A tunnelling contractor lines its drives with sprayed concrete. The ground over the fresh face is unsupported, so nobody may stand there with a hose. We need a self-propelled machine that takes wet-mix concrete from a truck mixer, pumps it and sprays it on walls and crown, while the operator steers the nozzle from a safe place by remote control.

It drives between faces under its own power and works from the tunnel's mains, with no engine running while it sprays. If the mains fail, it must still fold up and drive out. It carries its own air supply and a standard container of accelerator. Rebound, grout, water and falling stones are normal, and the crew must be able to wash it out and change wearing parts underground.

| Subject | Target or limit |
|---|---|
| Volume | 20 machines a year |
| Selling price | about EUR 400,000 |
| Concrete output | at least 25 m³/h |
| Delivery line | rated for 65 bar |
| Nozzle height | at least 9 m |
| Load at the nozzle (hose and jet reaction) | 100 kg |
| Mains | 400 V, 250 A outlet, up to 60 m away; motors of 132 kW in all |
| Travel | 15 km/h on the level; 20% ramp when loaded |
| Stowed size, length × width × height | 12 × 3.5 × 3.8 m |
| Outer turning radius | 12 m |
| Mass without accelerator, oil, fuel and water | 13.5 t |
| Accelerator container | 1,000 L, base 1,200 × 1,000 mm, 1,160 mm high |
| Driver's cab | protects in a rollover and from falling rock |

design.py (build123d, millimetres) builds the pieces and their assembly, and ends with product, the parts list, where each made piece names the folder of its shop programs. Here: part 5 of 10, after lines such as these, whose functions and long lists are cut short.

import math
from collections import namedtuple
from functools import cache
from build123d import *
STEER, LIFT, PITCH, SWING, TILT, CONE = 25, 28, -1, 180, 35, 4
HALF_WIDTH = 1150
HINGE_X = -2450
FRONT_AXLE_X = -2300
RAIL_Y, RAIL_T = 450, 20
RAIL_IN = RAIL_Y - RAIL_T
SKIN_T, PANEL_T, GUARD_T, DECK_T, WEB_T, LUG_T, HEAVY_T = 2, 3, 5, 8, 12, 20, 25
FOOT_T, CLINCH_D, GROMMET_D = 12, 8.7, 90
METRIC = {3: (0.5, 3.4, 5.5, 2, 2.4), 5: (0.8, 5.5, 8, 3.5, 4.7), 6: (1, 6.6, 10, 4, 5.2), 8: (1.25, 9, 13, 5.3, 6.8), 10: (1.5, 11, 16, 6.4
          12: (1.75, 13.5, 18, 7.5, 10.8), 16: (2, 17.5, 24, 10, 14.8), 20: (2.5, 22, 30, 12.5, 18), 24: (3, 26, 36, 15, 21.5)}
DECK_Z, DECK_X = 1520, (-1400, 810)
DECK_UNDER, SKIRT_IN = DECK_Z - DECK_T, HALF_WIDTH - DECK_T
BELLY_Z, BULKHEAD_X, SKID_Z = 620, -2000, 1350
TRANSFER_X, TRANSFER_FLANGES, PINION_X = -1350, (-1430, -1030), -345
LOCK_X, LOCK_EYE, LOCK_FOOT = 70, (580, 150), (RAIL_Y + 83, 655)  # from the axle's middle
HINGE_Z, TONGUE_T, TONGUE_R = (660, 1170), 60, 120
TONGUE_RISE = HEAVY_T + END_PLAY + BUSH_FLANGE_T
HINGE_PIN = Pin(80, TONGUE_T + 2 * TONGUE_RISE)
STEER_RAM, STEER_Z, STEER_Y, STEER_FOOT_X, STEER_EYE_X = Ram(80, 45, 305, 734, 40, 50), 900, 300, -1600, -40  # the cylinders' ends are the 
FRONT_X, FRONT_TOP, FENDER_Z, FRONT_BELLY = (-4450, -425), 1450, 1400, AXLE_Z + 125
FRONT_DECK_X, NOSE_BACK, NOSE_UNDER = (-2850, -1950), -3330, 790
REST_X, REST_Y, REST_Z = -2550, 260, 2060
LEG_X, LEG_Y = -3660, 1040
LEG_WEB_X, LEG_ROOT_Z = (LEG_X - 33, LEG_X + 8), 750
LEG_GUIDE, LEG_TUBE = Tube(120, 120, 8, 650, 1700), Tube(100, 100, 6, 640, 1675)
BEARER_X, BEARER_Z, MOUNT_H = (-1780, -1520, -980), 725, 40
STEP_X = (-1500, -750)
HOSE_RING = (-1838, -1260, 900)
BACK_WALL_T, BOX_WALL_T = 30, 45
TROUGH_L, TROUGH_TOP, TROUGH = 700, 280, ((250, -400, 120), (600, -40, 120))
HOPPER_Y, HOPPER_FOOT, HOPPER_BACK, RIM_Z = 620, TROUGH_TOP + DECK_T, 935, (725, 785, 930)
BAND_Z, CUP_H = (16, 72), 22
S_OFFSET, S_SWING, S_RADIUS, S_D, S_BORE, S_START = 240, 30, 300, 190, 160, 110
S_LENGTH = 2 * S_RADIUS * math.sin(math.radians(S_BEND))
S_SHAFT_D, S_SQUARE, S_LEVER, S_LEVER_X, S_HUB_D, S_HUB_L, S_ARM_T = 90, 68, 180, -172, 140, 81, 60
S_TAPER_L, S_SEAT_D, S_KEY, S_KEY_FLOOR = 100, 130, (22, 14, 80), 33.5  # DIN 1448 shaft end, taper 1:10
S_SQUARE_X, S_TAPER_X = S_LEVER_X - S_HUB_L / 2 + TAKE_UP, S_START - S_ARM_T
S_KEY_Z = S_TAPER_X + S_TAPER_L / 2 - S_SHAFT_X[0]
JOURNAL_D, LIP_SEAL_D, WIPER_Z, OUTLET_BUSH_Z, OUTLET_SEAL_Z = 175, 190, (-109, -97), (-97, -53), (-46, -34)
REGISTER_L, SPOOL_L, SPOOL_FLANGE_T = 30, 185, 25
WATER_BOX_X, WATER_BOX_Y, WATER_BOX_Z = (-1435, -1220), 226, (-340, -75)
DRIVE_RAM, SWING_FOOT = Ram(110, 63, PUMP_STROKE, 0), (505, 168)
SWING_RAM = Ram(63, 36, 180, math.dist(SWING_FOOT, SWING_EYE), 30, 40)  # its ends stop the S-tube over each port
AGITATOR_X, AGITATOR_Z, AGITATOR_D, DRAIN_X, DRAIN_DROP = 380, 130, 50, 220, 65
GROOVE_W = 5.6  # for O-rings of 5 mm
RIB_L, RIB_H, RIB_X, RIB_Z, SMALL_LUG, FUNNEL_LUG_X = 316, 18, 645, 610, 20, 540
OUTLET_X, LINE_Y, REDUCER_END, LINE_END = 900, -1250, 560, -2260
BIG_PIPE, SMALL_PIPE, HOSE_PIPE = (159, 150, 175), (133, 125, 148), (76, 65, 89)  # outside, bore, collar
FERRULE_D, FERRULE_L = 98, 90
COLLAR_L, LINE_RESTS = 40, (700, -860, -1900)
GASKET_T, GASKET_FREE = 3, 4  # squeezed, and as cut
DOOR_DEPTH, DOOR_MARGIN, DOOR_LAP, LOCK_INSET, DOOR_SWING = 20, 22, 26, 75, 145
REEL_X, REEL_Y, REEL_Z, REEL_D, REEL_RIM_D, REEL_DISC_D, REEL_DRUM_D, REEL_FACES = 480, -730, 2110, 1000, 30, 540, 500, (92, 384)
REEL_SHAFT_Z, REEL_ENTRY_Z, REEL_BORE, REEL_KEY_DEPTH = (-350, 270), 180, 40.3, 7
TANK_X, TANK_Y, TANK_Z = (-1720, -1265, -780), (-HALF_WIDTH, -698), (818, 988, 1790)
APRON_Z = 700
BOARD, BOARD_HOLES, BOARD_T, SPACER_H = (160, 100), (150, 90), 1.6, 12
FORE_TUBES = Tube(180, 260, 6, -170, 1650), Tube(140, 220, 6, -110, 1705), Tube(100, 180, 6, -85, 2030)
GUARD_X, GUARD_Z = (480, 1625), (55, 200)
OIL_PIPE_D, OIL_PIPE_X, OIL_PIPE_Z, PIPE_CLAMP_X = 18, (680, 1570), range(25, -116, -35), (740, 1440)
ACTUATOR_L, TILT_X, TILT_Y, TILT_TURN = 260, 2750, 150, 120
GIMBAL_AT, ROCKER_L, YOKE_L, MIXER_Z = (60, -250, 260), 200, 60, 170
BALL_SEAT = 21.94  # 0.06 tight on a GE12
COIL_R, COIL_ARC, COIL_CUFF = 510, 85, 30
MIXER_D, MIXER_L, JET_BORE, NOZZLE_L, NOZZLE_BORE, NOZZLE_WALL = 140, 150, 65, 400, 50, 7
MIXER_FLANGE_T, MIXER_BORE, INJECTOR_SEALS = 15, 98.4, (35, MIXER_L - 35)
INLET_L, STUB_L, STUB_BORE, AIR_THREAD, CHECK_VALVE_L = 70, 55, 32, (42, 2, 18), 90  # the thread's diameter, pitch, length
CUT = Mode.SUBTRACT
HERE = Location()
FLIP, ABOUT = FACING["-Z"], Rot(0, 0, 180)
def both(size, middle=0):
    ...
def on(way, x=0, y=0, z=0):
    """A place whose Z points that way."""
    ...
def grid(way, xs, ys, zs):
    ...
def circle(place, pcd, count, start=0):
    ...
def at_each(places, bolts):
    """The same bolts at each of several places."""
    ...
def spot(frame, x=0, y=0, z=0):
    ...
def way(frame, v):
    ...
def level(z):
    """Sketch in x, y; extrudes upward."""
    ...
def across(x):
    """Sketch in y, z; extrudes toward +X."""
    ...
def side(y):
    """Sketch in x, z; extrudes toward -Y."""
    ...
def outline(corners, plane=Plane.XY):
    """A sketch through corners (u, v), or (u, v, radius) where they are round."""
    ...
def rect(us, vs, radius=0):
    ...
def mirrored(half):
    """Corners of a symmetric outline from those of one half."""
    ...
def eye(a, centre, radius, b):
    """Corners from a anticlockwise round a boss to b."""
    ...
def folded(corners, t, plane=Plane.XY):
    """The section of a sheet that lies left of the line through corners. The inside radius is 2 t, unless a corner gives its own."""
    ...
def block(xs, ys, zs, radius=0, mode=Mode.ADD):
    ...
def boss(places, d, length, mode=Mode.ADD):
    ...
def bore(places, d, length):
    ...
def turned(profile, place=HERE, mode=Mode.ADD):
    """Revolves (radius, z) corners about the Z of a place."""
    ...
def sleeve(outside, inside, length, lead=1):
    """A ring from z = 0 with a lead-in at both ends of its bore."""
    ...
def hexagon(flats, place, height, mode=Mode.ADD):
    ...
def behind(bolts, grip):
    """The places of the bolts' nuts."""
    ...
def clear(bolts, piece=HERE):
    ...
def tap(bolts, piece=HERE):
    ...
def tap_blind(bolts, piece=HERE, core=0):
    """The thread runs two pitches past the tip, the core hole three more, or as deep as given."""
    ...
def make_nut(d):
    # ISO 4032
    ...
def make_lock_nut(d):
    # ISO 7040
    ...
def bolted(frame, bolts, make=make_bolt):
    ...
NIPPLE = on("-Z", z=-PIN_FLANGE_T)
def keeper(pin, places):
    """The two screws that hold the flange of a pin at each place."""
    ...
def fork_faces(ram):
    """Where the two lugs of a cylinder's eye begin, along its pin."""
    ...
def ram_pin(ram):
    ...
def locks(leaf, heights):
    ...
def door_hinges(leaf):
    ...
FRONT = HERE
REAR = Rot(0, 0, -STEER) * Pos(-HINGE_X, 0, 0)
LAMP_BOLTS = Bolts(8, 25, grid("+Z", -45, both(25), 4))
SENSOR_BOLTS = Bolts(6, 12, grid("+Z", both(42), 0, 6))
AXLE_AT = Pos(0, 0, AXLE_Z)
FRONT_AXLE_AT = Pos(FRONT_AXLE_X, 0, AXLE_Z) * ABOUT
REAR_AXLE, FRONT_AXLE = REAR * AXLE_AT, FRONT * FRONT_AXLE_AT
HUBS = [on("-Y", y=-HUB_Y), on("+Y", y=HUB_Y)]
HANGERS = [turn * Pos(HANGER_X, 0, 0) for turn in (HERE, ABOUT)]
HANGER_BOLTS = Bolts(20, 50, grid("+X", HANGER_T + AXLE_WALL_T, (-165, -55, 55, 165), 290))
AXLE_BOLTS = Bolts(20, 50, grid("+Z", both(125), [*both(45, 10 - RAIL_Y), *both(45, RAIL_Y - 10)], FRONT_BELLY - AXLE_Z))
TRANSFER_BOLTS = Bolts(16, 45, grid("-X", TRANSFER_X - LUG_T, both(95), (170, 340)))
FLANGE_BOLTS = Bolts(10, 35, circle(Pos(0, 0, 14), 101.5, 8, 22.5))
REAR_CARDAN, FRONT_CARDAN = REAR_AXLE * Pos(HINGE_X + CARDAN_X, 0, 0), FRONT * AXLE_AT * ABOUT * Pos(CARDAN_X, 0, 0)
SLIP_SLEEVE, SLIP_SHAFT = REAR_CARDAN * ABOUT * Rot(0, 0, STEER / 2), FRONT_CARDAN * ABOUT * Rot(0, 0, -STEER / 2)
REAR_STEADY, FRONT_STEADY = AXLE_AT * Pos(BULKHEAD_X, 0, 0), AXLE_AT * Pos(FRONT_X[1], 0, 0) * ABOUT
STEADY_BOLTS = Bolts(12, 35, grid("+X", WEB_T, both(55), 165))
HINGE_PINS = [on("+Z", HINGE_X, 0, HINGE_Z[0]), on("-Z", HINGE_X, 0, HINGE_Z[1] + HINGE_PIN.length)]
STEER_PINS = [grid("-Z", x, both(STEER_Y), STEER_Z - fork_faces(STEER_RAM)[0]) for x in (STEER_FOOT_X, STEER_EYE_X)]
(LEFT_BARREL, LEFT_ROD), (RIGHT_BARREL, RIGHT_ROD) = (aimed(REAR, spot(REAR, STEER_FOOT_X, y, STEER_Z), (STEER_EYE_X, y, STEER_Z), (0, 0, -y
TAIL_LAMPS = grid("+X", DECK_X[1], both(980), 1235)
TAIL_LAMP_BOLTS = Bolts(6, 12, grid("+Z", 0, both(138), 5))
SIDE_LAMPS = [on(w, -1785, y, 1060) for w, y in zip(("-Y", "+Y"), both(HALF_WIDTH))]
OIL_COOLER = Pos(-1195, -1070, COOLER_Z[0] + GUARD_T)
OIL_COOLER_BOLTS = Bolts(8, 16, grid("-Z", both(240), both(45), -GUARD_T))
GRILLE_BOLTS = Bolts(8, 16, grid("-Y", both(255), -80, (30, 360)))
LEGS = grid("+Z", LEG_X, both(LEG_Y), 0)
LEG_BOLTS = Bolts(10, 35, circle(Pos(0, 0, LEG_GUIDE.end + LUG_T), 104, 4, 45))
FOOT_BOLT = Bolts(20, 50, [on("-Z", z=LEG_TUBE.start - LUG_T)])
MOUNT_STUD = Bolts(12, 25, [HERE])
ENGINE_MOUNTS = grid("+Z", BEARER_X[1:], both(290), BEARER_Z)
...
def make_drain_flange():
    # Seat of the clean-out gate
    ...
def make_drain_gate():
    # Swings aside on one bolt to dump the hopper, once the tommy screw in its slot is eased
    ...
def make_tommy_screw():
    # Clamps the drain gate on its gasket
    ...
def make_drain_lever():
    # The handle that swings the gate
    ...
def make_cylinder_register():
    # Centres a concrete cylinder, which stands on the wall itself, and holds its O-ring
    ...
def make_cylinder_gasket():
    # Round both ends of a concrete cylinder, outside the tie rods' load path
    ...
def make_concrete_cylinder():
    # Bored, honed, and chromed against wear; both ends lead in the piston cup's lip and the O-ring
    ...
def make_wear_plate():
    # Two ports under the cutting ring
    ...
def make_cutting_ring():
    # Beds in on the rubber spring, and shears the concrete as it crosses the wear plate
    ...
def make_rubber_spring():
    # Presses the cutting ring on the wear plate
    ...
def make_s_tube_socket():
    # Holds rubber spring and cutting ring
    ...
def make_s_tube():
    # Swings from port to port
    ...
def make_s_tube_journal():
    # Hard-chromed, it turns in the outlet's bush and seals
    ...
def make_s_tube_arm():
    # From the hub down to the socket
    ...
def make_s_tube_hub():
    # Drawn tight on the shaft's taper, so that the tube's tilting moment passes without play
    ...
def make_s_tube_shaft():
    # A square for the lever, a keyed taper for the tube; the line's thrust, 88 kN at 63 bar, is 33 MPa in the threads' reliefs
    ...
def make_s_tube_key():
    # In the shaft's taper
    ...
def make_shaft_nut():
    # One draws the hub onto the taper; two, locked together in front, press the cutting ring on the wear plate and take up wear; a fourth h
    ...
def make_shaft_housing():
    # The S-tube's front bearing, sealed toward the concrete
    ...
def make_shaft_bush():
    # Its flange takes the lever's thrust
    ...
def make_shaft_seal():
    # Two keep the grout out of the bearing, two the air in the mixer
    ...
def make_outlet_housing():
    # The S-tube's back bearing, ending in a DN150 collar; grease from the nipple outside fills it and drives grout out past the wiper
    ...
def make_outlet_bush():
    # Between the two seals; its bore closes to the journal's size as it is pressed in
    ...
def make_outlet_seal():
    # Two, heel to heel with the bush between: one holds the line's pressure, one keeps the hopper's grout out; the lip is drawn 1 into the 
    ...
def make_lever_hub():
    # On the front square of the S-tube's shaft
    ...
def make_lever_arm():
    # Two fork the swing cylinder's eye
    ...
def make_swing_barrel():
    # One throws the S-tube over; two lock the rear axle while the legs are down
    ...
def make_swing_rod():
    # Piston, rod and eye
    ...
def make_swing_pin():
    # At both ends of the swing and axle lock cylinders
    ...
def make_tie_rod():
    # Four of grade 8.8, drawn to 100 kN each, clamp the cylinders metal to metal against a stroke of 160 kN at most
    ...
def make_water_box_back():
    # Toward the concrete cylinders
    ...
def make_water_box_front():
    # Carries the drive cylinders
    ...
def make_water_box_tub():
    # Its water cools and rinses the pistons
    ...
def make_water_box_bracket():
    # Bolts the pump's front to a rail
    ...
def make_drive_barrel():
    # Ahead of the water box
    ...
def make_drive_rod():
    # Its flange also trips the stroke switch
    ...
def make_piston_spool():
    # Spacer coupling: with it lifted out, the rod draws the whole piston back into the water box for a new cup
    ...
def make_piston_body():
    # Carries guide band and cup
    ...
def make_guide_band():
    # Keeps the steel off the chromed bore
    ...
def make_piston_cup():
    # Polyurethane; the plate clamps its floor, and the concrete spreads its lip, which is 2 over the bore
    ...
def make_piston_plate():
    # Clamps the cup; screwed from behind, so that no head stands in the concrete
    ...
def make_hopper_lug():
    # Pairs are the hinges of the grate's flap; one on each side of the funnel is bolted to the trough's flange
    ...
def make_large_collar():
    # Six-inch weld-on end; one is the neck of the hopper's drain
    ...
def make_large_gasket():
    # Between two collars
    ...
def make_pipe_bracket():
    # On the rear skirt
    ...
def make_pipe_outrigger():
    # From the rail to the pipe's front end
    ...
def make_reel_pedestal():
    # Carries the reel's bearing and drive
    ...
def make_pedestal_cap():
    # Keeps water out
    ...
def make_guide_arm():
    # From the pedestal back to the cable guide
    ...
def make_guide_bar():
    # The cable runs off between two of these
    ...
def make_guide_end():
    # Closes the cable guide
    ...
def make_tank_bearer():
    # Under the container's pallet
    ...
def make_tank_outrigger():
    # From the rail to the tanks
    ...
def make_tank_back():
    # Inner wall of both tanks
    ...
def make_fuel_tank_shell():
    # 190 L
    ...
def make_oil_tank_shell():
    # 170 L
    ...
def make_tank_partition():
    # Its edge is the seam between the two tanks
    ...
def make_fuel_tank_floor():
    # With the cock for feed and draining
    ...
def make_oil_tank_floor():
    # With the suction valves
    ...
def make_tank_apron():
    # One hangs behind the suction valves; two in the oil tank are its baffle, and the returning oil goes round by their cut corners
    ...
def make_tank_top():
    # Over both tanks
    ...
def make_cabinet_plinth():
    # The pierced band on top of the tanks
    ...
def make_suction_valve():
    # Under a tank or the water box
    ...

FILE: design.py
@cache
def make_forearm_outer_scraper():
    # Half of the lip that keeps rebound out
    with BuildPart() as part:
        LANCE.scraper(0)
    return part.part


@cache
def make_forearm_inner_scraper():
    # Half of the lip that keeps rebound out
    with BuildPart() as part:
        LANCE.scraper(1)
    return part.part


@cache
def make_forearm_outer_pad():
    # Four ride on the middle section's tail, four sit in the outer one's mouth
    with BuildPart() as part:
        LANCE.pad(0)
    return part.part


@cache
def make_forearm_inner_pad():
    # The same for the second stage
    with BuildPart() as part:
        LANCE.pad(1)
    return part.part


@cache
def make_forearm_first_barrel():
    # Inside the forearm
    with BuildPart() as part:
        LANCE.barrel(0)
    return part.part


@cache
def make_forearm_first_rod():
    # Inside the forearm
    with BuildPart() as part:
        LANCE.rod(0)
    return part.part


@cache
def make_forearm_second_barrel():
    # Inside the forearm
    with BuildPart() as part:
        LANCE.barrel(1)
    return part.part


@cache
def make_forearm_second_rod():
    # Inside the forearm
    with BuildPart() as part:
        LANCE.rod(1)
    return part.part


@cache
def make_forearm_guard():
    # Sheds rebound from the forearm
    with BuildPart() as part:
        half = FORE_TUBES[0].width / 2 + PANEL_T
        extrude(folded(mirrored([(half, GUARD_Z[0]), (half, GUARD_Z[1])]), PANEL_T, across(GUARD_X[0])), GUARD_X[1] - GUARD_X[0])
        clear(GUARD_BOLTS)
    return part.part


@cache
def make_oil_pipe():
    # Feeds the head along the forearm
    with BuildPart() as part:
        boss(HERE, OIL_PIPE_D, OIL_PIPE_X[1] - OIL_PIPE_X[0])
        bore(HERE, OIL_PIPE_D - 4, OIL_PIPE_X[1] - OIL_PIPE_X[0])
    return part.part


@cache
def make_pipe_comb():
    # The five pipes are brazed into two of these
    with BuildPart() as part:
        block(both(15), both(15), (OIL_PIPE_Z[-1] - 20, OIL_PIPE_Z[0] + 20))
        bore(grid("+X", -15, 0, OIL_PIPE_Z), OIL_PIPE_D + 0.2, 30)
        clear(PIPE_CLAMP_BOLTS)
    return part.part


@cache
def make_lamp_stalk():
    # Lifts the boom's lamp over the guard
    with BuildPart() as part:
        x, _, z = BOOM_LAMP.position
        extrude(folded([(x + 25, z), (x - 110, z), (x - 110, FORE_TUBES[0].height / 2)], DECK_T, side(45)), 90)
        clear(at_each([BOOM_LAMP], LAMP_BOLTS))
    return part.part


@cache
def make_rotary_actuator():
    # Housing, for roll and for tilt
    with BuildPart() as part:
        turned([(52, 0), (116, 0), (116, 18), (80, 18), (80, 225), (72, 238), (55.05, 238), (55.05, 215), (65, 215), (65, 30), (0, 30), (0, 14), (52, 14)])
        block(both(35), (75, 112), (80, 170), 5)
        clear(ACTUATOR_FOOT)
    return part.part


@cache
def make_actuator_shaft():
    # Shaft and output flange
    with BuildPart() as part:
        turned([(0, 30.1), (64.9, 30.1), (64.9, 214.9), (55, 214.9), (55, 239), (66, 239), (66, ACTUATOR_L), (0, ACTUATOR_L)])
        tap(TILT_FACE)
    return part.part


@cache
def make_roll_bracket():
    # Reaches from the roll flange round to the foot of the tilt actuator
    with BuildPart() as part:
        x = ROLL_DRIVE.position.X + ACTUATOR_L
        extrude(folded([(130, TILT_Y + LUG_T), (x, TILT_Y + LUG_T), (x, -75)], LUG_T, level(-130)), 260)
        extrude(outline([(x - 1, -75), (x + 120, -75), (-90, -125), (125, -125, 110), (125, 125, 110), (-90, 125), (x + 120, 75), (x - 1, 75)], side(200)), 400, mode=Mode.INTERSECT)
        clear(at_each([ROLL_DRIVE], ROLL_FACE))
        tap(at_each([TILT_DRIVE], ACTUATOR_FOOT))
    return part.part


@cache
def make_tilt_arm():
    # Carries the orbit drive and the gimbal
    with BuildPart() as part:
        extrude(outline([(150, 335, 20), (-250, 335, 20), *eye((-250, 170, 30), (0, 0), 80, (150, 170, 30))], side(TILT_Y - ACTUATOR_L)), WEB_T)
        extrude(outline(rect((-160, 70), (170, 290), 40), side(TILT_Y - ACTUATOR_L)), WEB_T, mode=CUT)
        clear(at_each([TILT_DRIVE], TILT_FACE))
    return part.part


@cache
def make_gimbal_bracket():
    # Holds the universal joint
    with BuildPart() as part:
        extrude(outline(eye((CARRIER_Y, 65), (0, 0), 55, (CARRIER_Y, -75)), across(YOKE_L)), WEB_T)
        clear(at_each(YOKES[:1], YOKE_BOLTS))
    return part.part


@cache
def make_orbit_bracket():
    # SAE A seat of the orbit motor
    with BuildPart() as part:
        extrude(outline([(CARRIER_Y, 65), (40, 72), (-60, 72, 40), (-60, -75, 40), (CARRIER_Y, -75)], across(ORBIT_DRIVE.position.X)), WEB_T)
        bore(ORBIT_DRIVE, 83, WEB_T)
        tap(ORBIT_BOLTS)
    return part.part


@cache
def make_orbit_motor():
    # Turns the eccentric
    with BuildPart() as part:
        extrude(outline([(84, 0, 15), (0, 58, 42), (-84, 0, 15), (0, -58, 42)], level(-18)), 18)
        turned([(0, -135), (38, -135), (38, -5), (41.25, -5), (41.25, 6), (0, 6)])
        turned([(0, -40), (18, -40), (18, -20), (12.55, -20), (12.55, 6), (0, 6)], mode=CUT)
        block(both(28), (-52, -30), (-85, -35), 4)
        clear(ORBIT_BOLTS, ORBIT_DRIVE)
    return part.part


@cache
def make_orbit_shaft():
    # With a flat for the set screw
    with BuildPart() as part:
        turned([(0, -39.9), (17.9, -39.9), (17.9, -20.1), (12.49, -20.1), (12.49, 40), (0, 40)])
        block((11, 15), both(10), (18, 40), mode=CUT)
    return part.part


@cache
def make_orbit_crank():
    # Its dowel stands off the axis by the cone's angle
    with BuildPart() as part:
        turned([(12.5, 0), (32, 0), (33, 1), (33, CRANK_L - 1), (32, CRANK_L), (0, CRANK_L), (0, 33.9), (12.5, 26.4)])
        turned([(0, 0), (6, 0), (6, 18), (0, 21.6)], on("-Z", -BALL.position.Z, 0, CRANK_L), CUT)
        bore(on("+X", z=13), 8, 35)
    return part.part


@cache
def make_crank_dowel():
    # The crank pin
    with BuildPart() as part:
        boss(HERE, 12, 36)
    return part.part


@cache
def make_ball_ring_inner():
    # On the crank pin
    with BuildPart() as part:
        Sphere(9)
        Box(20, 20, 10, mode=Mode.INTERSECT)
        bore(Pos(0, 0, -5), 12, 10)
    return part.part


@cache
def make_ball_ring_outer():
    # In the rocker's end
    with BuildPart() as part:
        Cylinder(11, 7)
        Sphere(9.03, mode=CUT)
    return part.part


@cache
def make_joint_yoke():
    # Fork with its flange
    with BuildPart() as part:
        boss(Pos(0, 0, YOKE_L - 14), 94, 14)
        for y in (-22, 36):
            extrude(outline(eye((-22, YOKE_L - 14), (0, 0), 16, (22, YOKE_L - 14)), side(y)), 14)
        bore(on("+Y", y=-36), 18, 72)
        tap(YOKE_BOLTS)
    return part.part


@cache
def make_joint_cross():
    # Spider
    with BuildPart() as part:
        for axis in ("+Y", "+Z"):
            turned([(0, -36), (8.97, -36), (8.97, -21.9), (12, -21.9), (12, 21.9), (8.97, 21.9), (8.97, 36), (0, 36)], on(axis))
            Box(28, 28, 28)
    return part.part


@cache
def make_rocker():
    # From the universal joint back to the crank
    with BuildPart() as part:
        end = ROCKER_L + 3.5
        turned([(0, YOKE_L), (47, YOKE_L), (47, YOKE_L + WEB_T), (22, YOKE_L + WEB_T), (22, end - 1), (21, end), (BALL_SEAT / 2, end), (BALL_SEAT / 2, end - 7), (0, end - 13.5)])
        clear(YOKE_BOLTS)
    return part.part


@cache
def make_mixer_hanger():
    # Welded between rocker and mixer
    with BuildPart() as part:
        extrude(outline(mirrored([(26, 10), (52, MIXER_Z - 58)]), across(0)), DECK_T)
        bore(on("+X"), 44, DECK_T)
        bore(on("+X", z=MIXER_Z), MIXER_D, DECK_T)
    return part.part


@cache
def make_mixer_body():
    # Air and accelerator fill the ring round the injector
    with BuildPart() as part:
        r = MIXER_BORE / 2
        turned([(r + 1, 0), (MIXER_D / 2 - 1, 0), (MIXER_D / 2, 1), (MIXER_D / 2, MIXER_L - 1), (MIXER_D / 2 - 1, MIXER_L), (r + 1, MIXER_L), (r, MIXER_L - 3), (r, 3)])
        bore([p * FLIP for p in MIXER_PORTS], 25, 30)
        tap_blind(MIXER_BOLTS)
    return part.part


@cache
def make_air_stub():
    # One for air, one for accelerator, each threaded for its non-return valve
    with BuildPart() as part:
        r, inside = AIR_THREAD[0] / 2, STUB_BORE / 2
        turned([(inside, 0), (r - 1.5, 0), (r, 1.5), (r, STUB_L - 1.5), (r - 1.5, STUB_L), (inside, STUB_L)])
    return part.part


@cache
def make_check_valve():
    # Keeps grout out of the air or accelerator hose, which is swaged to it
    with BuildPart() as part:
        hexagon(50, HERE, 50)
        boss(HERE, 44, CHECK_VALVE_L)
        bore(HERE, AIR_THREAD[0], AIR_THREAD[2])
        bore(HERE, 25, CHECK_VALVE_L)
    return part.part


@cache
def make_injector():
    # Eight jets blow air and accelerator into the concrete
    with BuildPart() as part:
        sleeve(MIXER_BORE - 0.2, JET_BORE, MIXER_L)
        turned(rect((40, MIXER_BORE), both(22, MIXER_L / 2)), mode=CUT)
        for z in INJECTOR_SEALS:
            turned(rect((S_SHAFT_D / 2, MIXER_BORE), both(GROOVE_W / 2, z)), mode=CUT)
        bore([p * on("+X") for p in circle(Pos(0, 0, MIXER_L / 2), 50, 8, 22.5)], 8, 25)
    return part.part


@cache
def make_mixer_inlet():
    # Ends in a DN65 collar
    with BuildPart() as part:
        outside, inside, rim = (d / 2 for d in HOSE_PIPE)
        turned([(inside, 0), (MIXER_D / 2, 0), (MIXER_D / 2, MIXER_FLANGE_T - 1), (MIXER_D / 2 - 1, MIXER_FLANGE_T), (rim, MIXER_FLANGE_T), (rim, INLET_L - 34), (outside, INLET_L - 34),
                (outside, INLET_L - 16), (rim, INLET_L - 16), (rim, INLET_L), (inside, INLET_L)])
        clear(MIXER_BOLTS, FLIP)
    return part.part


@cache
def make_nozzle_ring():
    # Squeezes the nozzle's flange on the mixer
    with BuildPart() as part:
        turned([(50.5, 0), (MIXER_D / 2, 0), (MIXER_D / 2, MIXER_FLANGE_T - 1), (MIXER_D / 2 - 1, MIXER_FLANGE_T), (40.5, MIXER_FLANGE_T), (40.5, NOZZLE_WALL), (50.5, NOZZLE_WALL)])
        clear(MIXER_BOLTS, Pos(0, 0, MIXER_L))
    return part.part


@cache
def make_nozzle():
    # Polyurethane cone, DN65 to DN50, with a sealing bead under its flange
    with BuildPart() as part:
        turned([(JET_BORE / 2, 0), (42, 0), (43, -1), (45, -1), (46, 0), (50, 0), (50, 3), (49.7, NOZZLE_WALL), (JET_BORE / 2 + NOZZLE_WALL, NOZZLE_WALL), (NOZZLE_BORE / 2 + NOZZLE_WALL, NOZZLE_L), (NOZZLE_BORE / 2, NOZZLE_L)])
    return part.part


@cache
def make_hose_guard():
    with BuildPart() as part:
        turned(rect((FERRULE_D / 2, 60), (0, COIL_CUFF)))
        with BuildSketch(level(COIL_CUFF)):
            Circle(57)
            Circle(54, mode=CUT)
        revolve(axis=Axis((COIL_R, 0, COIL_CUFF), (0, 1, 0)), revolution_arc=COIL_ARC)
        for angle in range(3, COIL_ARC, 4):
            turned([(55.5, -10), (65, -10), (72, -4), (72, 4), (65, 10), (55.5, 10)], along_coil(angle))
    return part.part


# -------------------- Words of the product

S355 = "structural steel S355"
S235 = "mild steel S235"
DC01 = "steel DC01"
STAINLESS = "stainless steel 304"
ALLOY = "alloy steel 42CrMo4"
C45 = "steel C45"
BRONZE = "phosphor bronze"
NBR = "rubber NBR"
EPDM = "rubber EPDM"
NR = "rubber NR"
POM = "acetal (POM)"
TPU = "TPU"
FOAM = "foam"
WEAR_STEEL = "wear steel 450 HB"
CAST_STEEL = "cast steel"
FR4 = "FR4"
WHITE = "#d8d9e0 paint"
BLUE = "#1f3594 paint"
GREY = "#b9babd paint"
DARK = "#34363a paint"
SLATE = "#63656a paint"
GREEN = "#3f6b4c paint"
ZINC = "zinc steel"
STEEL = "steel"
CHROME = "chrome"
RUBBER = "black rubber"
BLACK = "black plastic"
NATURAL = "white plastic"
ORANGE = "#c8621e plastic"
BLACKENED = "blackened steel"
LAMP_CASE = "#e6e6e0 paint"
RED = "#d8281c plastic"
AMBER = "#f0552a plastic"
GLASS = "clear"
CREAM = "#eadcc2 plastic"
SOLDER_MASK = "green plastic"
MODULE_GREY = "#9a9da2 plastic"
CABLE_GREY = "#85878a plastic"
ALUMINIUM = "aluminium"
TYRE_GREY = "#58595b plastic"


def made(folder, material, finish, **words):
    return {"folder": folder, "material": material, "finish": finish, **words}


def bought(name, kg, finish, **words):
    return {"bought": name, "grams": round(kg * 1000), "finish": finish, **words}


def threads_in(part, *sizes):
    """The tapped holes of a bought unit: all its holes of these sizes."""
    threads = []
    for face in part.faces().filter_by(GeomType.CYLINDER):
        rims = [e for e in face.edges().filter_by(GeomType.CIRCLE) if e.is_closed and round(2 * e.radius, 3) in sizes]
        if len(rims) == 2 and not part.is_inside((rims[0].arc_center + rims[1].arc_center) / 2):
            d = round(2 * rims[0].radius)
            ends = sorted((e.arc_center for e in rims), key=part.is_inside)
            threads.append({"male": False, "d": d, "pitch": METRIC[d][0], "from": tuple(ends[0]), "to": tuple(ends[1])})
    return threads


def stud(d, length, pitch=0, place=HERE):
    return {"male": True, "d": d, "pitch": pitch or METRIC[d][0], "from": spot(place), "to": spot(place, z=-length)}


def tapped(d, pitch, length):
    return {"male": False, "d": d, "pitch": pitch, "from": (0, 0, 0), "to": (0, 0, length)}


def copies(text):
    """Names of copies from a list such as "Pin-1..4, Bush-2"."""
    names = []
    for item in text.split(", "):
        piece, _, numbers = item.rpartition("-")
        first, _, last = numbers.partition("..")
        names += [f"{piece}-{k}" for k in range(int(first), int(last) + 1)] if last else [item]
    return names


def joined(kind, copy, others):
    return [[copy, other, kind] for other in copies(others)]


def put(names, frame=HERE, *moves, **words):
    """A step of the order; moves are (way in the frame, length), from its place outward."""
    if len(moves) == 1:
        words |= {"from": way(frame, moves[0][0]), "travel": moves[0][1]}
    elif moves:
        words["path"] = [[length * c for c in way(frame, v)] for v, length in moves]
    return {"put": copies(names), **words}


def hinge(name, base, body, place, axis, limits=None, **words):
    return {"name": name, "type": "hinge", "on": base, "moves": body, "at": spot(place), "axis": way(place, axis), **({"range": limits} if limits else {}), **words}


def slide(*sizes, **words):
    return hinge(*sizes, **words) | {"type": "slide"}


def ram_joints(name, base, barrel):
    """A cylinder swings on its foot pin and its rod slides; both follow the loop that the rod's pin closes."""
    return [hinge(f"{name} barrel", base, f"{name} barrel", barrel, "+Y"), slide(f"{name} rod", f"{name} barrel", f"{name} rod", barrel, "+Z")]


def ram_loop(name, body, rod):
    return {"between": [f"{name} rod", body], "at": spot(rod), "axis": way(rod, "+Y")}


def drive(joint, fixed, moving, rated, speed, brake=True):
    """Rated at 200 bar; the relief valves open at 250. Load-holding valves are the brakes of the cylinders."""
    return {"joint": joint, "by": [fixed, moving], "rated": rated, "peak": 1.25 * rated, "speed": speed, "brake": brake}


def door_joints(name, base, place, leaf, heights, first_lock, handle=None):
    """A door swings once its quarter-turn locks are open."""
    turns = [hinge(f"{name} lock {k}", name, f"{name} lock {k}", place * p, "+Z", (0, 90), holds_by=[f"Lock housing-{first_lock + k - 1}", handle or f"Lock spindle-{first_lock + k - 1}"])
             for k, p in enumerate(locks(leaf, heights), 1)]
    return [hinge(name, base, name, place * door_hinges(leaf)[0], "-Y", (0, DOOR_SWING), after={t["name"]: 90 for t in turns}, holds_by="hand"), *turns]


BODY_FRAMES = {"rear frame": REAR, "front frame": FRONT, "left door": REAR, "right door": REAR, "rear axle": REAR, "reel": REEL, "turret": TURRET, "main arm": ARM, "arm middle": ARM, "arm inner": ARM,
               "knuckle": KNUCKLE, "forearm": FORE, "forearm middle": FORE, "forearm inner": FORE, "roll bracket": FORE, "tilt arm": FORE, "nozzle": FORE}


def route(stations):
    """A name says which body carries what follows. A place fixes point and direction; (x, y, z) is a point in the body's frame."""
    stops = []
    for s in stations:
        if isinstance(s, str):
            body = s
        else:
            stops.append((body, s.position, Vector(way(s, "+Z"))) if isinstance(s, Location) else (body, Vector(spot(BODY_FRAMES[body], *s)), None))
    for k, (body, point, heading) in enumerate(stops):
        if heading is None:
            heading = (point - stops[k - 1][1]).normalized() + (stops[k + 1][1] - point).normalized()
        yield [body, tuple(point), tuple(heading.normalized())]


def cable(d, *stations, finish=RUBBER):
    """The places at both ends point out of their units."""
    return {"d": d, "finish": finish, "through": list(route([*stations[:-1], stations[-1] * FLIP]))}


def beside(stations, left, up):
    """The stations of a hose that is tied along another."""
    tied, normal = [], Vector(0, 0, 1)
    for body, point, heading in route(stations):
        normal = Vector(heading).cross(normal).cross(Vector(heading)).normalized()
        tied += [body, Plane(point, normal, heading).location * Pos(up, -left, 0)]
    return tied


def over_hinge(y):
    """Forward through the windows of both bulkheads, sagging most on the inside of the bend."""
    sag = Rot(0, 0, -STEER / 2) * on("-X", 0, y, 970 + 0.7 * min(y, 0))
    return REAR * on("-X", BULKHEAD_X, y, 1070), "front frame", sag, FRONT * on("-X", FRONT_X[1] + HEAVY_T, y, 1090)


def seat(place, k, radius=17):
    """One of eight seats round a hole; 0 is its middle."""
    return place * Rot(0, 0, 45 * k) * Pos(radius * bool(k), 0, 0)


def gland(number, k=0):
    return seat(CABINET * MAIN_GLANDS[number], k)


def small_gland(number, k=0):
    return seat(SMALL_CABINET * SMALL_GLANDS[number], k)


def through_turret(k):
    """Forward inside the frame, under the leg beams, then up through the slewing ring."""
    return seat(FRONT * on("-X", NOSE_BACK, -260, 760), k, 60), seat(FRONT * Pos(LEG_X - 40, -210, 695) * Rot(0, 0, -22) * on("-X"), k, 60), seat(TURRET * Pos(-70, 0, -60), k, 60)


def through_cab_floor(k):
    return seat(FRONT * CAB_GROMMET, k, 20)


def valve_port(k):
    """Eight on the front of the pump's valve block, eight on its back."""
    return REAR * PUMP_VALVES * Rot(0, 0, 180 * (k < 8)) * on("+X", 75, 60 * (k % 4) - 90, 60 + 55 * (k // 4 % 2))


def bank_port(k):
    return FRONT * BOOM_VALVES * on("+Y", 60 * k - 160, 75, 62)


def terminal(place, case, end, x=0):
    """On top (1) or under (-1) a unit in the main cabinet."""
    return GEAR_PLATE * place * on("+Y" if end > 0 else "-Y", x, end * case.height / 2, case.depth / 3)


def earth(k):
    return GEAR_PLATE * EARTH_STUDS.places[k] * Pos(0, 0, 4)


def controller_plug(k):
    return SMALL_PLATE * Pos(36 * (k % 5) - 72, 45 * (k // 5) - 55, CONTROLLER_CASE.depth)


def board_plug(x, y):
    return GEAR_PLATE * BOARD_AT * Pos(x, y, BOARD_T)


def pipe_end(end, k):
    return FORE * on(("-X", "+X")[end], OIL_PIPE_X[end], PIPE_CLAMPS[0].position.Y, OIL_PIPE_Z[k])


def barrel_link(frame, telescope):
    gap = telescope.offset - 5 * telescope.first.bore / 8
    return [frame * on(w, telescope.tubes[1].start + 100, 0, z) for w, z in (("-Z", gap), ("+Z", -gap))]


def union(k):
    return KNUCKLE * UNIONS[k] * Pos(0, 0, 40)


HOSE_GREY, HOSE_YELLOW, EARTH_GREEN, PLUS_RED = "#55585e rubber", "#d6b96c rubber", "green rubber", "red rubber"
LAMP_LEAD, SENSOR_LEAD, SWITCH_LEAD, STUD_LEAD = on("-X", -5, 95, 70), Pos(0, 0, 32), Pos(0, 0, 22), on("-Z", z=-MOUNT_STUD.length)
CORE_WAY = [Pos(x, 0, z) * Rot(0, a, 0) for x, z, a in ((-REEL_DRUM_D / 2, REEL_ENTRY_Z, 90), (-130, 275, 0), (-65, 345, 90), (0, REEL_SHAFT_Z[1] + 5, 180))]
# The spraying hoses slide in their three rings; the loop on the right of the arm pays out as the boom extends
SPRAY_WAY = ["front frame", FRONT * Pos(HOSE_RING) * on("-X"), (-2310, -1290, 920), (-2880, -1280, 840), (-3480, -1260, 880), (-4050, -1120, 960), (-4680, -700, 980), (-4800, 50, 1100),
             "turret", (-420, 450, 300), "main arm", (50, 400, -80), ARM * ARM_RING * on("-X"), (1080, 400, -190), (1380, 490, -580),
             "arm middle", (1650, 780, -930), (1330, 1130, -830), (870, 1120, -590), (340, 830, -350), (-250, 810, -30),
             "arm inner", (-260, 790, 390), (140, 780, 560), (850, 720, 60), (1430, 620, -10),
             "forearm", (80, -570, -430), (350, -490, -140), (910, -360, -130), FORE * FORE_RING * on("+X")]
HEAD_LOOP = ["forearm", FORE * on("-Z", 1780, 330, -330), (1850, 450, -640), (2060, 520, -980), (2390, 540, -1190),
             "forearm inner", (2620, 520, -1060), (2560, 450, -790), (2290, 340, -600), FORE * on("+Z", 2130, 220, -300)]


if __name__ == "__main__":
    assembly = Compound(children=[
        REAR * Pos(0, -RAIL_Y, 0) * make_rear_rail(),  # Rear rail-1
        REAR * make_rear_bulkhead(),  # Rear bulkhead-1
        REAR * Pos(0, RAIL_IN, 0) * make_rear_rail(),  # Rear rail-2
        REAR * AXLE_AT * make_transfer_wall(),  # Transfer wall-1
        *[REAR * AXLE_AT * p * make_axle_wall() for p in HANGERS],  # Axle wall
        *[REAR * Pos(HINGE_X, 0, z + rise) * make_rear_tongue() for z in HINGE_Z for rise in (0, HINGE_PIN.length - HEAVY_T)],  # Rear tongue
        *[REAR * Pos(STEER_FOOT_X, 0, STEER_Z + z) * turn * Pos(0, STEER_Y, 0) * make_steering_anchor() for turn in (HERE, ABOUT) for z in fork_faces(STEER_RAM)],  # Steering anchor
        *[REAR * AXLE_AT * Pos(LOCK_X + x, k * LOCK_FOOT[0], LOCK_FOOT[1]) * Rot(90 + 90 * k, 0, 0) * make_swing_anchor() for k in both(1) for x in fork_faces(SWING_RAM)],  # Swing anchor
        REAR * make_rear_deck(),  # Rear deck-1
        *[REAR * Pos(0, y, 0) * make_rear_splash_plate() for y in (-SKIRT_IN, RAIL_Y)],  # Rear splash plate
        *[REAR * Pos(0, y, 0) * make_tail_plate() for y in (-SKIRT_IN, RAIL_Y)],  # Tail plate
        *[REAR * Pos(DECK_X[0] + 50, 0, DECK_UNDER - 30) * Rot(0, 0, a) * Pos(RAIL_Y, 0, 0) * make_deck_beam() for a in both(90)],  # Deck beam
        *[REAR * Pos(DECK_X[0], y, DECK_UNDER - 30) * make_deck_beam() for y in both(HALF_WIDTH - 50)],  # Deck beam
        *[REAR * Pos(0, y, 0) * make_rear_skirt() for y in (-HALF_WIDTH, SKIRT_IN)],  # Rear skirt
        REAR * make_cooler_box(),  # Cooler box-1
        REAR * make_cooler_roof(),  # Cooler roof-1
        REAR * make_reel_pedestal(),  # Reel pedestal-1
        REAR * make_pedestal_cap(),  # Pedestal cap-1
        REAR * make_guide_arm(),  # Guide arm-1
        *[REAR * p * make_guide_bar() for p in GUIDE_BARS],  # Guide bar
        REAR * make_guide_end(),  # Guide end-1
        *[REAR * p * make_tank_bearer() for p in TANK_BEARERS],  # Tank bearer
        *[REAR * Pos(x, LINE_Y, LINE_Z) * make_pipe_bracket() for x in LINE_RESTS[:2]],  # Pipe bracket
        REAR * Pos(LINE_RESTS[2], LINE_Y, LINE_Z) * make_pipe_outrigger(),  # Pipe outrigger-1
        REAR_AXLE * make_transfer_box(),  # Transfer box-1
        REAR_AXLE * make_transfer_shaft(),  # Transfer shaft-1
        *bolted(REAR_AXLE, TRANSFER_BOLTS),  # Bolt M16x45
        REAR_AXLE * make_axle_housing(),  # Axle housing-1
        REAR_AXLE * HUBS[0] * make_axle_hub(),  # Axle hub-1
        REAR_AXLE * HUBS[1] * make_axle_hub(),  # Axle hub-2
        REAR_AXLE * make_axle_pinion(),  # Axle pinion-1
        REAR_AXLE * HANGERS[0] * make_axle_hanger(),  # Axle hanger-1
        REAR_AXLE * HANGERS[0] * on("+X") * make_hanger_boss(),  # Hanger boss-1
        REAR_AXLE * HANGERS[0] * on("+X") * make_axle_bush(),  # Axle bush-1
        REAR_AXLE * HANGERS[1] * make_axle_hanger(),  # Axle hanger-2
        REAR_AXLE * HANGERS[1] * on("+X") * make_hanger_boss(),  # Hanger boss-2
        REAR_AXLE * HANGERS[1] * on("+X") * make_axle_bush(),  # Axle bush-2
        *bolted(REAR_AXLE, at_each(HANGERS, HANGER_BOLTS)),  # Bolt M20x50
        REAR_AXLE * make_rear_propeller_shaft(),  # Rear propeller shaft-1
        *bolted(REAR_AXLE, at_each([on("+X", TRANSFER_FLANGES[1]), on("-X", PINION_X)], FLANGE_BOLTS)),  # Bolt M10x35
        LEFT_BARREL * make_steering_barrel(),  # Steering barrel-1
        LEFT_ROD * make_steering_rod(),  # Steering rod-1
        RIGHT_BARREL * make_steering_barrel(),  # Steering barrel-2
        RIGHT_ROD * make_steering_rod(),  # Steering rod-2
        *[REAR * p * make_steering_pin() for p in STEER_PINS[0]],  # Steering pin
        *bolted(REAR, keeper(ram_pin(STEER_RAM), STEER_PINS[0])),  # Bolt M8x25
        *[REAR * p * NIPPLE * make_grease_nipple() for p in STEER_PINS[0]],  # Grease nipple
        FRONT * Pos(0, -RAIL_Y, 0) * make_front_rail(),  # Front rail-1
        FRONT * make_front_bulkhead(),  # Front bulkhead-1
        FRONT * Pos(0, RAIL_IN, 0) * make_front_rail(),  # Front rail-2
        *[FRONT * Pos(x, 0, 0) * make_front_wall() for x in (FRONT_DECK_X[0] + 20, FRONT_DECK_X[1] - 32)],  # Front wall
        *[FRONT * Pos(x, 0, BEARER_Z) * Rot(0, 0, 90) * make_engine_bearer() for x in BEARER_X],  # Engine bearer
        FRONT * Pos(FRONT_X[0] + 15 + HEAVY_T / 2, 0, 0) * make_leg_beam(),  # Leg beam-1
        FRONT * make_nose_plate(),  # Nose plate-1
        *[FRONT * Pos(0, 0, z + TONGUE_RISE) * ABOUT * make_front_tongue() for z in HINGE_Z],  # Front tongue
        *[FRONT * Pos(STEER_EYE_X, y, STEER_Z + z) * make_steering_arm() for y in both(STEER_Y) for z in fork_faces(STEER_RAM)],  # Steering arm
        *[FRONT * Pos(FRONT_AXLE_X, y, FRONT_BELLY) * make_axle_seat() for y in both(RAIL_Y - 10)],  # Axle seat
        *[FRONT * p * Rot(0, 0, 180 * k) * make_cab_bracket() for k, p in enumerate(CAB_MOUNTS)],  # Cab bracket
        FRONT * make_front_deck(),  # Front deck-1
        *[FRONT * Pos(0, y, 0) * make_front_fender() for y in (-SKIRT_IN, RAIL_Y)],  # Front fender
        *[FRONT * Pos(0, y, 0) * make_front_skirt() for y in (-HALF_WIDTH, SKIRT_IN)],  # Front skirt
        *[FRONT * Pos(REST_X, y, (FENDER_Z + REST_Z) / 2) * make_rest_post() for y in both(REST_Y)],  # Rest post
        FRONT * Pos(REST_X, 0, REST_Z + 40) * Rot(-90, 0, 0) * make_rest_post(),  # Rest post-3
        *[FRONT * Pos(x, 0, 0) * make_leg_beam() for x in LEG_WEB_X],  # Leg beam
        *[FRONT * Pos(x, 0, 0) * turn * make_leg_web() for turn in (ABOUT, HERE) for x in LEG_WEB_X],  # Leg web
        *[FRONT * p * make_leg_guide() for p in LEGS],  # Leg guide
        *[FRONT * p * make_leg_cap() for p in LEGS],  # Leg cap
        *[FRONT * p * Pos(0, 0, LEG_GUIDE.start + 5) * make_leg_collar() for p in LEGS],  # Leg collar
        *[FRONT * Pos(x, 0, 0) * make_step_cheek() for x in (STEP_X[0] - DECK_T, STEP_X[1])],  # Step cheek
        *[FRONT * p * make_tread() for p in TREADS],  # Tread
        *[FRONT * Pos(x, 0, 0) * make_tank_outrigger() for x in (TANK_X[0] + 100, TANK_X[2] - 80)],  # Tank outrigger
        FRONT * make_tank_back(),  # Tank back-1
        FRONT * make_tank_partition(),  # Tank partition-1
        *[FRONT * Pos(0, 110, DECK_T + k * (TANK_Z[1] - DECK_T - APRON_Z)) * make_tank_apron() for k in (1, 2)],  # Tank apron
        FRONT * on("+X", TANK_X[2], -900, 1710) * make_weld_boss(),  # Weld boss-1
        FRONT * make_fuel_tank_shell(),  # Fuel tank shell-1
        FRONT * make_fuel_tank_floor(),  # Fuel tank floor-1
        FRONT * make_oil_tank_shell(),  # Oil tank shell-1
        FRONT * make_oil_tank_floor(),  # Oil tank floor-1
        *[FRONT * p * make_weld_boss() for p in TANK_BOSSES],  # Weld boss
        FRONT * make_tank_apron(),  # Tank apron-3
        FRONT * make_tank_top(),  # Tank top-1

        FRONT * PLINTH * make_cabinet_plinth(),  # Cabinet plinth-1
        *[FRONT * on(w, z=z + TONGUE_RISE + rise) * make_hinge_bush() for z in HINGE_Z for w, rise in (("+Z", 0), ("-Z", TONGUE_T))],  # Hinge bush
        *[REAR * p * make_hinge_pin() for p in HINGE_PINS],  # Hinge pin
        *bolted(REAR, keeper(HINGE_PIN, HINGE_PINS)),  # Bolt M8x25
        *[REAR * p * NIPPLE * make_grease_nipple() for p in HINGE_PINS],  # Grease nipple
        *[FRONT * p * make_steering_pin() for p in STEER_PINS[1]],  # Steering pin
        *bolted(FRONT, keeper(ram_pin(STEER_RAM), STEER_PINS[1])),  # Bolt M8x25
        *[FRONT * p * NIPPLE * make_grease_nipple() for p in STEER_PINS[1]],  # Grease nipple
        FRONT_AXLE * make_axle_housing(),  # Axle housing-2
        FRONT_AXLE * HUBS[0] * make_axle_hub(),  # Axle hub-3
        FRONT_AXLE * HUBS[1] * make_axle_hub(),  # Axle hub-4
        FRONT_AXLE * make_axle_pinion(),  # Axle pinion-2
        *bolted(FRONT_AXLE, AXLE_BOLTS),  # Bolt M20x50
        REAR_CARDAN * Rot(90, 0, 0) * make_middle_propeller_shaft(),  # Middle propeller shaft-1
        *[p * make_propeller_cross() for p in (SLIP_SLEEVE, SLIP_SHAFT)],  # Propeller cross
        SLIP_SLEEVE * make_slip_sleeve(),  # Slip sleeve-1
        SLIP_SHAFT * make_slip_shaft(),  # Slip shaft-1
        FRONT_CARDAN * Rot(90, 0, 0) * make_front_propeller_shaft(),  # Front propeller shaft-1
        *[p * make_centre_bearing() for p in (REAR * REAR_STEADY, FRONT * FRONT_STEADY)],  # Centre bearing
        *bolted(HERE, at_each([REAR * REAR_STEADY, FRONT * FRONT_STEADY], STEADY_BOLTS)),  # Bolt M12x35
        *bolted(FRONT, at_each([FRONT_AXLE_AT * on("-X", PINION_X)], FLANGE_BOLTS)),  # Bolt M10x35
        *bolted(REAR_AXLE, at_each([on("-X", TRANSFER_FLANGES[0])], FLANGE_BOLTS)),  # Bolt M10x35
        *[FRONT * p * make_rubber_mount() for p in [*ENGINE_MOUNTS, REST_BUFFER]],  # Rubber mount
        FRONT * REST_BUFFER * on("-Z", z=-5) * make_lock_nut(12),  # Lock nut M12-1
        FRONT * ENGINE * make_engine(),  # Engine-1
        FRONT * TRAVEL_PUMP * make_travel_pump(),  # Travel pump-1
        *bolted(FRONT, at_each([TRAVEL_PUMP], TRAVEL_PUMP_BOLTS)),  # Bolt M12x35
        *bolted(FRONT, ENGINE_BOLTS),  # Bolt M12x35
        *[FRONT * p * make_battery() for p in TREADS[3:]],  # Battery
        *bolted(FRONT, at_each(TREADS[3:], BATTERY_BOLTS)),  # Bolt M12x35
        *[FRONT * p * make_lock_nut(12) for p in behind(at_each(TREADS[3:], BATTERY_BOLTS), FOOT_T + GUARD_T)],  # Lock nut M12
        FRONT * Pos(STEP_X[1] + DECK_T, 0, 0) * STEP_HOLE * make_plate_grommet(),  # Plate grommet-1
        FRONT * ISOLATOR * make_battery_switch(),  # Battery switch-1
        *bolted(FRONT, at_each([ISOLATOR], SENSOR_BOLTS)),  # Bolt M6x12
        FRONT * BOOM_VALVES * make_boom_valve_bank(),  # Boom valve bank-1
        *bolted(FRONT, at_each([BOOM_VALVES], BOOM_VALVE_BOLTS)),  # Bolt M12x35
        *[FRONT * p * make_lock_nut(12) for p in behind(at_each([BOOM_VALVES], BOOM_VALVE_BOLTS), FOOT_T + DECK_T)],  # Lock nut M12
        FRONT * GREASE_PUMP * make_grease_pump(),  # Grease pump-1
        *bolted(FRONT, at_each([GREASE_PUMP], SMALL_FEET)),  # Bolt M12x35
        *[FRONT * p * make_lock_nut(12) for p in behind(at_each([GREASE_PUMP], SMALL_FEET), FOOT_T + DECK_T)],  # Lock nut M12
        *[FRONT * p * make_side_lamp() for p in SIDE_LAMPS],  # Side lamp
        *[FRONT * p * on("-Z", z=-DECK_T) * make_lock_nut(12) for p in SIDE_LAMPS],  # Lock nut M12
        FRONT * LEGS[0] * on("-Z", z=LEG_GUIDE.end) * make_leg_barrel(),  # Leg barrel-1
        FRONT * LEGS[0] * on("-Z", z=LEG_TUBE.start) * make_leg_rod(),  # Leg rod-1
        FRONT * LEGS[1] * on("-Z", z=LEG_GUIDE.end) * make_leg_barrel(),  # Leg barrel-2
        FRONT * LEGS[1] * on("-Z", z=LEG_TUBE.start) * make_leg_rod(),  # Leg rod-2
        *bolted(FRONT, at_each(LEGS, LEG_BOLTS)),  # Bolt M10x35
        FRONT * LEGS[0] * make_leg(),  # Leg-1
        FRONT * LEGS[0] * make_leg_foot(),  # Leg foot-1
        FRONT * LEGS[0] * Pos(0, 0, LEG_TUBE.start - 2 * LUG_T) * make_leg_collar(),  # Leg collar-3
        *bolted(FRONT, at_each(LEGS[:1], FOOT_BOLT)),  # Bolt M20x50
        FRONT * LEGS[1] * make_leg(),  # Leg-2
        FRONT * LEGS[1] * make_leg_foot(),  # Leg foot-2
        FRONT * LEGS[1] * Pos(0, 0, LEG_TUBE.start - 2 * LUG_T) * make_leg_collar(),  # Leg collar-4
        *[FRONT * turn * make_leg_strip() for p in LEGS for turn in circle(p, 0, 4)],  # Leg strip
        *bolted(FRONT, at_each(LEGS[1:], FOOT_BOLT)),  # Bolt M20x50
        REAR * OIL_COOLER * make_oil_cooler(),  # Oil cooler-1
        *bolted(REAR, at_each([OIL_COOLER], OIL_COOLER_BOLTS)),  # Bolt M8x16
        REAR * OIL_COOLER * make_vent_grille(),  # Vent grille-1
        *bolted(REAR, at_each([OIL_COOLER], GRILLE_BOLTS)),  # Bolt M8x16
        *[REAR * p * make_tail_lamp() for p in TAIL_LAMPS],  # Tail lamp
        *bolted(REAR, at_each(TAIL_LAMPS, TAIL_LAMP_BOLTS)),  # Bolt M6x12
        PUMP * make_trough(),  # Trough-1
        PUMP * make_hopper_front_wall(),  # Hopper front wall-1
        PUMP * make_hopper_back_wall(),  # Hopper back wall-1
        PUMP * make_hopper_flange(),  # Hopper flange-1
        *[PUMP * Pos(0, y, 0) * make_hopper_side() for y in (-HOPPER_Y, HOPPER_Y - GUARD_T)],  # Hopper side
        *[PUMP * Pos(RIB_X, 0, RIB_Z) * wall * Rot(180, 0, 0) * Pos(0, RIB_L / 2, 0) * make_hopper_rib() for wall in HOPPER_WALLS],  # Hopper rib
        *[PUMP * p * make_hopper_lug() for p in FUNNEL_LUGS],  # Hopper lug
        *bolted(PUMP, at_each(FUNNEL_LUGS, LUG_BOLT)),  # Bolt M12x45
        *[PUMP * p * make_lock_nut(12) for p in behind(at_each(FUNNEL_LUGS, LUG_BOLT), WEB_T + DECK_T)],  # Lock nut M12
        PUMP * make_hopper_back(),  # Hopper back-1
        PUMP * make_splash_guard(),  # Splash guard-1
        *[PUMP * p * make_grate_ledge() for p in GRATE_MOUNTS],  # Grate ledge
        *[PUMP * port * on("-X", -HEAVY_T) * make_cylinder_register() for port in PORTS],  # Cylinder register
        *[PUMP * Pos(0, y, 0) * make_pump_bracket() for y in (-RAIL_IN, RAIL_IN - LUG_T)],  # Pump bracket
        *[PUMP * Pos(0, y, 0) * make_hopper_cheek() for y in (-TROUGH[1][0], TROUGH[1][0] - WEB_T)],  # Hopper cheek
        *[PUMP * Pos(S_LEVER_X + x, *SWING_FOOT) * make_swing_anchor() for x in fork_faces(SWING_RAM)],  # Swing anchor
        PUMP * DRAIN * make_large_collar(),  # Large collar-1
        PUMP * DRAIN * make_drain_flange(),  # Drain flange-1
        PUMP * DRAIN * Pos(0, 0, DRAIN_DROP + GASKET_T / 2) * make_large_gasket(),  # Large gasket-1
        PUMP * DRAIN * make_drain_gate(),  # Drain gate-1
        PUMP * DRAIN * Pos(0, 0, DRAIN_DROP + GASKET_T + WEB_T) * make_drain_lever(),  # Drain lever-1
        *bolted(PUMP * DRAIN, GATE_PIVOT),  # Bolt M16x45
        PUMP * DRAIN * GATE_CLAMP.places[0] * make_tommy_screw(),  # Tommy screw-1
        PUMP * make_wear_plate(),  # Wear plate-1
        *bolted(PUMP, WEAR_BOLTS),  # Bolt M16x45
        S_TUBE * Pos(S_START, 0, 0) * make_s_tube(),  # S-tube-1
        S_TUBE * INLET * on("+X") * make_s_tube_socket(),  # S-tube socket-1
        S_TUBE * on("+X", S_START + S_LENGTH) * make_s_tube_journal(),  # S-tube journal-1
        S_TUBE * on("+X", S_START - S_ARM_T) * make_s_tube_arm(),  # S-tube arm-1
        S_TUBE * on("+X", S_TAPER_X) * make_s_tube_hub(),  # S-tube hub-1
        S_TUBE * INLET * on("+X", 63) * make_rubber_spring(),  # Rubber spring-1
        S_TUBE * INLET * on("+X", HEAVY_T) * make_cutting_ring(),  # Cutting ring-1
        PUMP * OUTLET * make_outlet_housing(),  # Outlet housing-1
        PUMP * OUTLET * make_outlet_seal(),  # Outlet seal-1
        PUMP * OUTLET * make_outlet_bush(),  # Outlet bush-1
        PUMP * OUTLET * on("-Z", z=WIPER_Z[1] + OUTLET_SEAL_Z[0]) * make_outlet_seal(),  # Outlet seal-2
        *[PUMP * p * make_grease_nipple() for p in (OUTLET * OUTLET_NIPPLE, S_BEARING * SHAFT_NIPPLE, *[q * AGITATOR_NIPPLE for q in AGITATOR_SEATS])],  # Grease nipple
        *bolted(PUMP, at_each([OUTLET], OUTLET_BOLTS)),  # Bolt M16x45
        PUMP * S_BEARING * make_shaft_housing(),  # Shaft housing-1
        *[PUMP * S_BEARING * Pos(0, 0, z - GROOVE_W / 2) * make_shaft_seal() for z in (2, -12)],  # Shaft seal
        PUMP * S_BEARING * on("-Z", z=101.5) * make_shaft_bush(),  # Shaft bush-1
        S_TUBE * S_SHAFT * make_s_tube_shaft(),  # S-tube shaft-1
        *bolted(PUMP, at_each([S_BEARING], S_BEARING_BOLTS)),  # Bolt M16x45
        S_TUBE * on("+X", S_LEVER_X - S_HUB_L / 2) * make_lever_hub(),  # Lever hub-1
        *[S_TUBE * Pos(S_LEVER_X + x, 0, 0) * make_lever_arm() for x in fork_faces(SWING_RAM)],  # Lever arm
        S_TUBE * S_SHAFT * on("+X", S_KEY_FLOOR, 0, S_KEY_Z) * make_s_tube_key(),  # S-tube key-1
        *[S_TUBE * p * make_shaft_nut() for p in S_NUTS],  # Shaft nut
        SWING_BARREL * make_swing_barrel(),  # Swing barrel-1
        SWING_ROD * make_swing_rod(),  # Swing rod-1
        *[PUMP * p * make_swing_pin() for p in SWING_PINS[:1]],  # Swing pin
        *bolted(PUMP, keeper(ram_pin(SWING_RAM), SWING_PINS[:1])),  # Bolt M8x25
        *[PUMP * p * NIPPLE * make_grease_nipple() for p in SWING_PINS[:1]],  # Grease nipple
        *[S_TUBE * p * make_swing_pin() for p in SWING_PINS[1:]],  # Swing pin
        *bolted(S_TUBE, keeper(ram_pin(SWING_RAM), SWING_PINS[1:])),  # Bolt M8x25
        *[S_TUBE * p * NIPPLE * make_grease_nipple() for p in SWING_PINS[1:]],  # Grease nipple
        *[PUMP * port * on("-X", -HEAVY_T - REGISTER_L / 2) * make_cylinder_gasket() for port in PORTS],  # Cylinder gasket
        *[PUMP * port * on("-X", -HEAVY_T) * make_concrete_cylinder() for port in PORTS],  # Concrete cylinder
        *[PUMP * p * make_tie_rod() for p in TIE_RODS.places],  # Tie rod
        PUMP * make_water_box_back(),  # Water box back-1
        PUMP * make_water_box_tub(),  # Water box tub-1
        PUMP * BOX_DRAIN * make_suction_valve(),  # Suction valve-1
        PUMP * make_water_box_front(),  # Water box front-1
        *[PUMP * Pos(0, y, 0) * make_water_box_bracket() for y in (-RAIL_IN, RAIL_IN - LUG_T)],  # Water box bracket
        *[PUMP * port * on("+X", WATER_BOX_X[1] + BOX_WALL_T) * make_cylinder_register() for port in PORTS],  # Cylinder register
        *[PUMP * port * on("+X", WATER_BOX_X[1] + BOX_WALL_T + REGISTER_L / 2) * make_cylinder_gasket() for port in PORTS],  # Cylinder gasket
        *[PUMP * p * Pos(0, 0, -22) * make_nut(20) for p in TIE_RODS.places],  # Nut M20
        PUMP * DRIVE_BARRELS[0] * make_drive_barrel(),  # Drive barrel-1
        PUMP * PISTONS[0] * make_drive_rod(),  # Drive rod-1
        PUMP * PISTONS[0] * make_piston_body(),  # Piston body-1
        PUMP * PISTONS[0] * Pos(0, 0, BAND_Z[0]) * make_guide_band(),  # Guide band-1
        PUMP * PISTONS[0] * on("-Z", z=BAND_Z[1] + CUP_H) * make_piston_cup(),  # Piston cup-1
        PUMP * PISTONS[0] * make_piston_plate(),  # Piston plate-1
        *bolted(PUMP, at_each([PISTONS[0]], PISTON_BOLTS)),  # Bolt M12x90
        PUMP * PISTONS[0] * make_piston_spool(),  # Piston spool-1
        *[bolt for bolts in (SPOOL_BOLTS, ROD_FLANGE_BOLTS) for bolt in bolted(PUMP * PISTONS[0], bolts)],  # Bolt M12x45
        PUMP * DRIVE_BARRELS[1] * make_drive_barrel(),  # Drive barrel-2
        PUMP * PISTONS[1] * make_drive_rod(),  # Drive rod-2
        PUMP * PISTONS[1] * make_piston_body(),  # Piston body-2
        PUMP * PISTONS[1] * Pos(0, 0, BAND_Z[0]) * make_guide_band(),  # Guide band-2
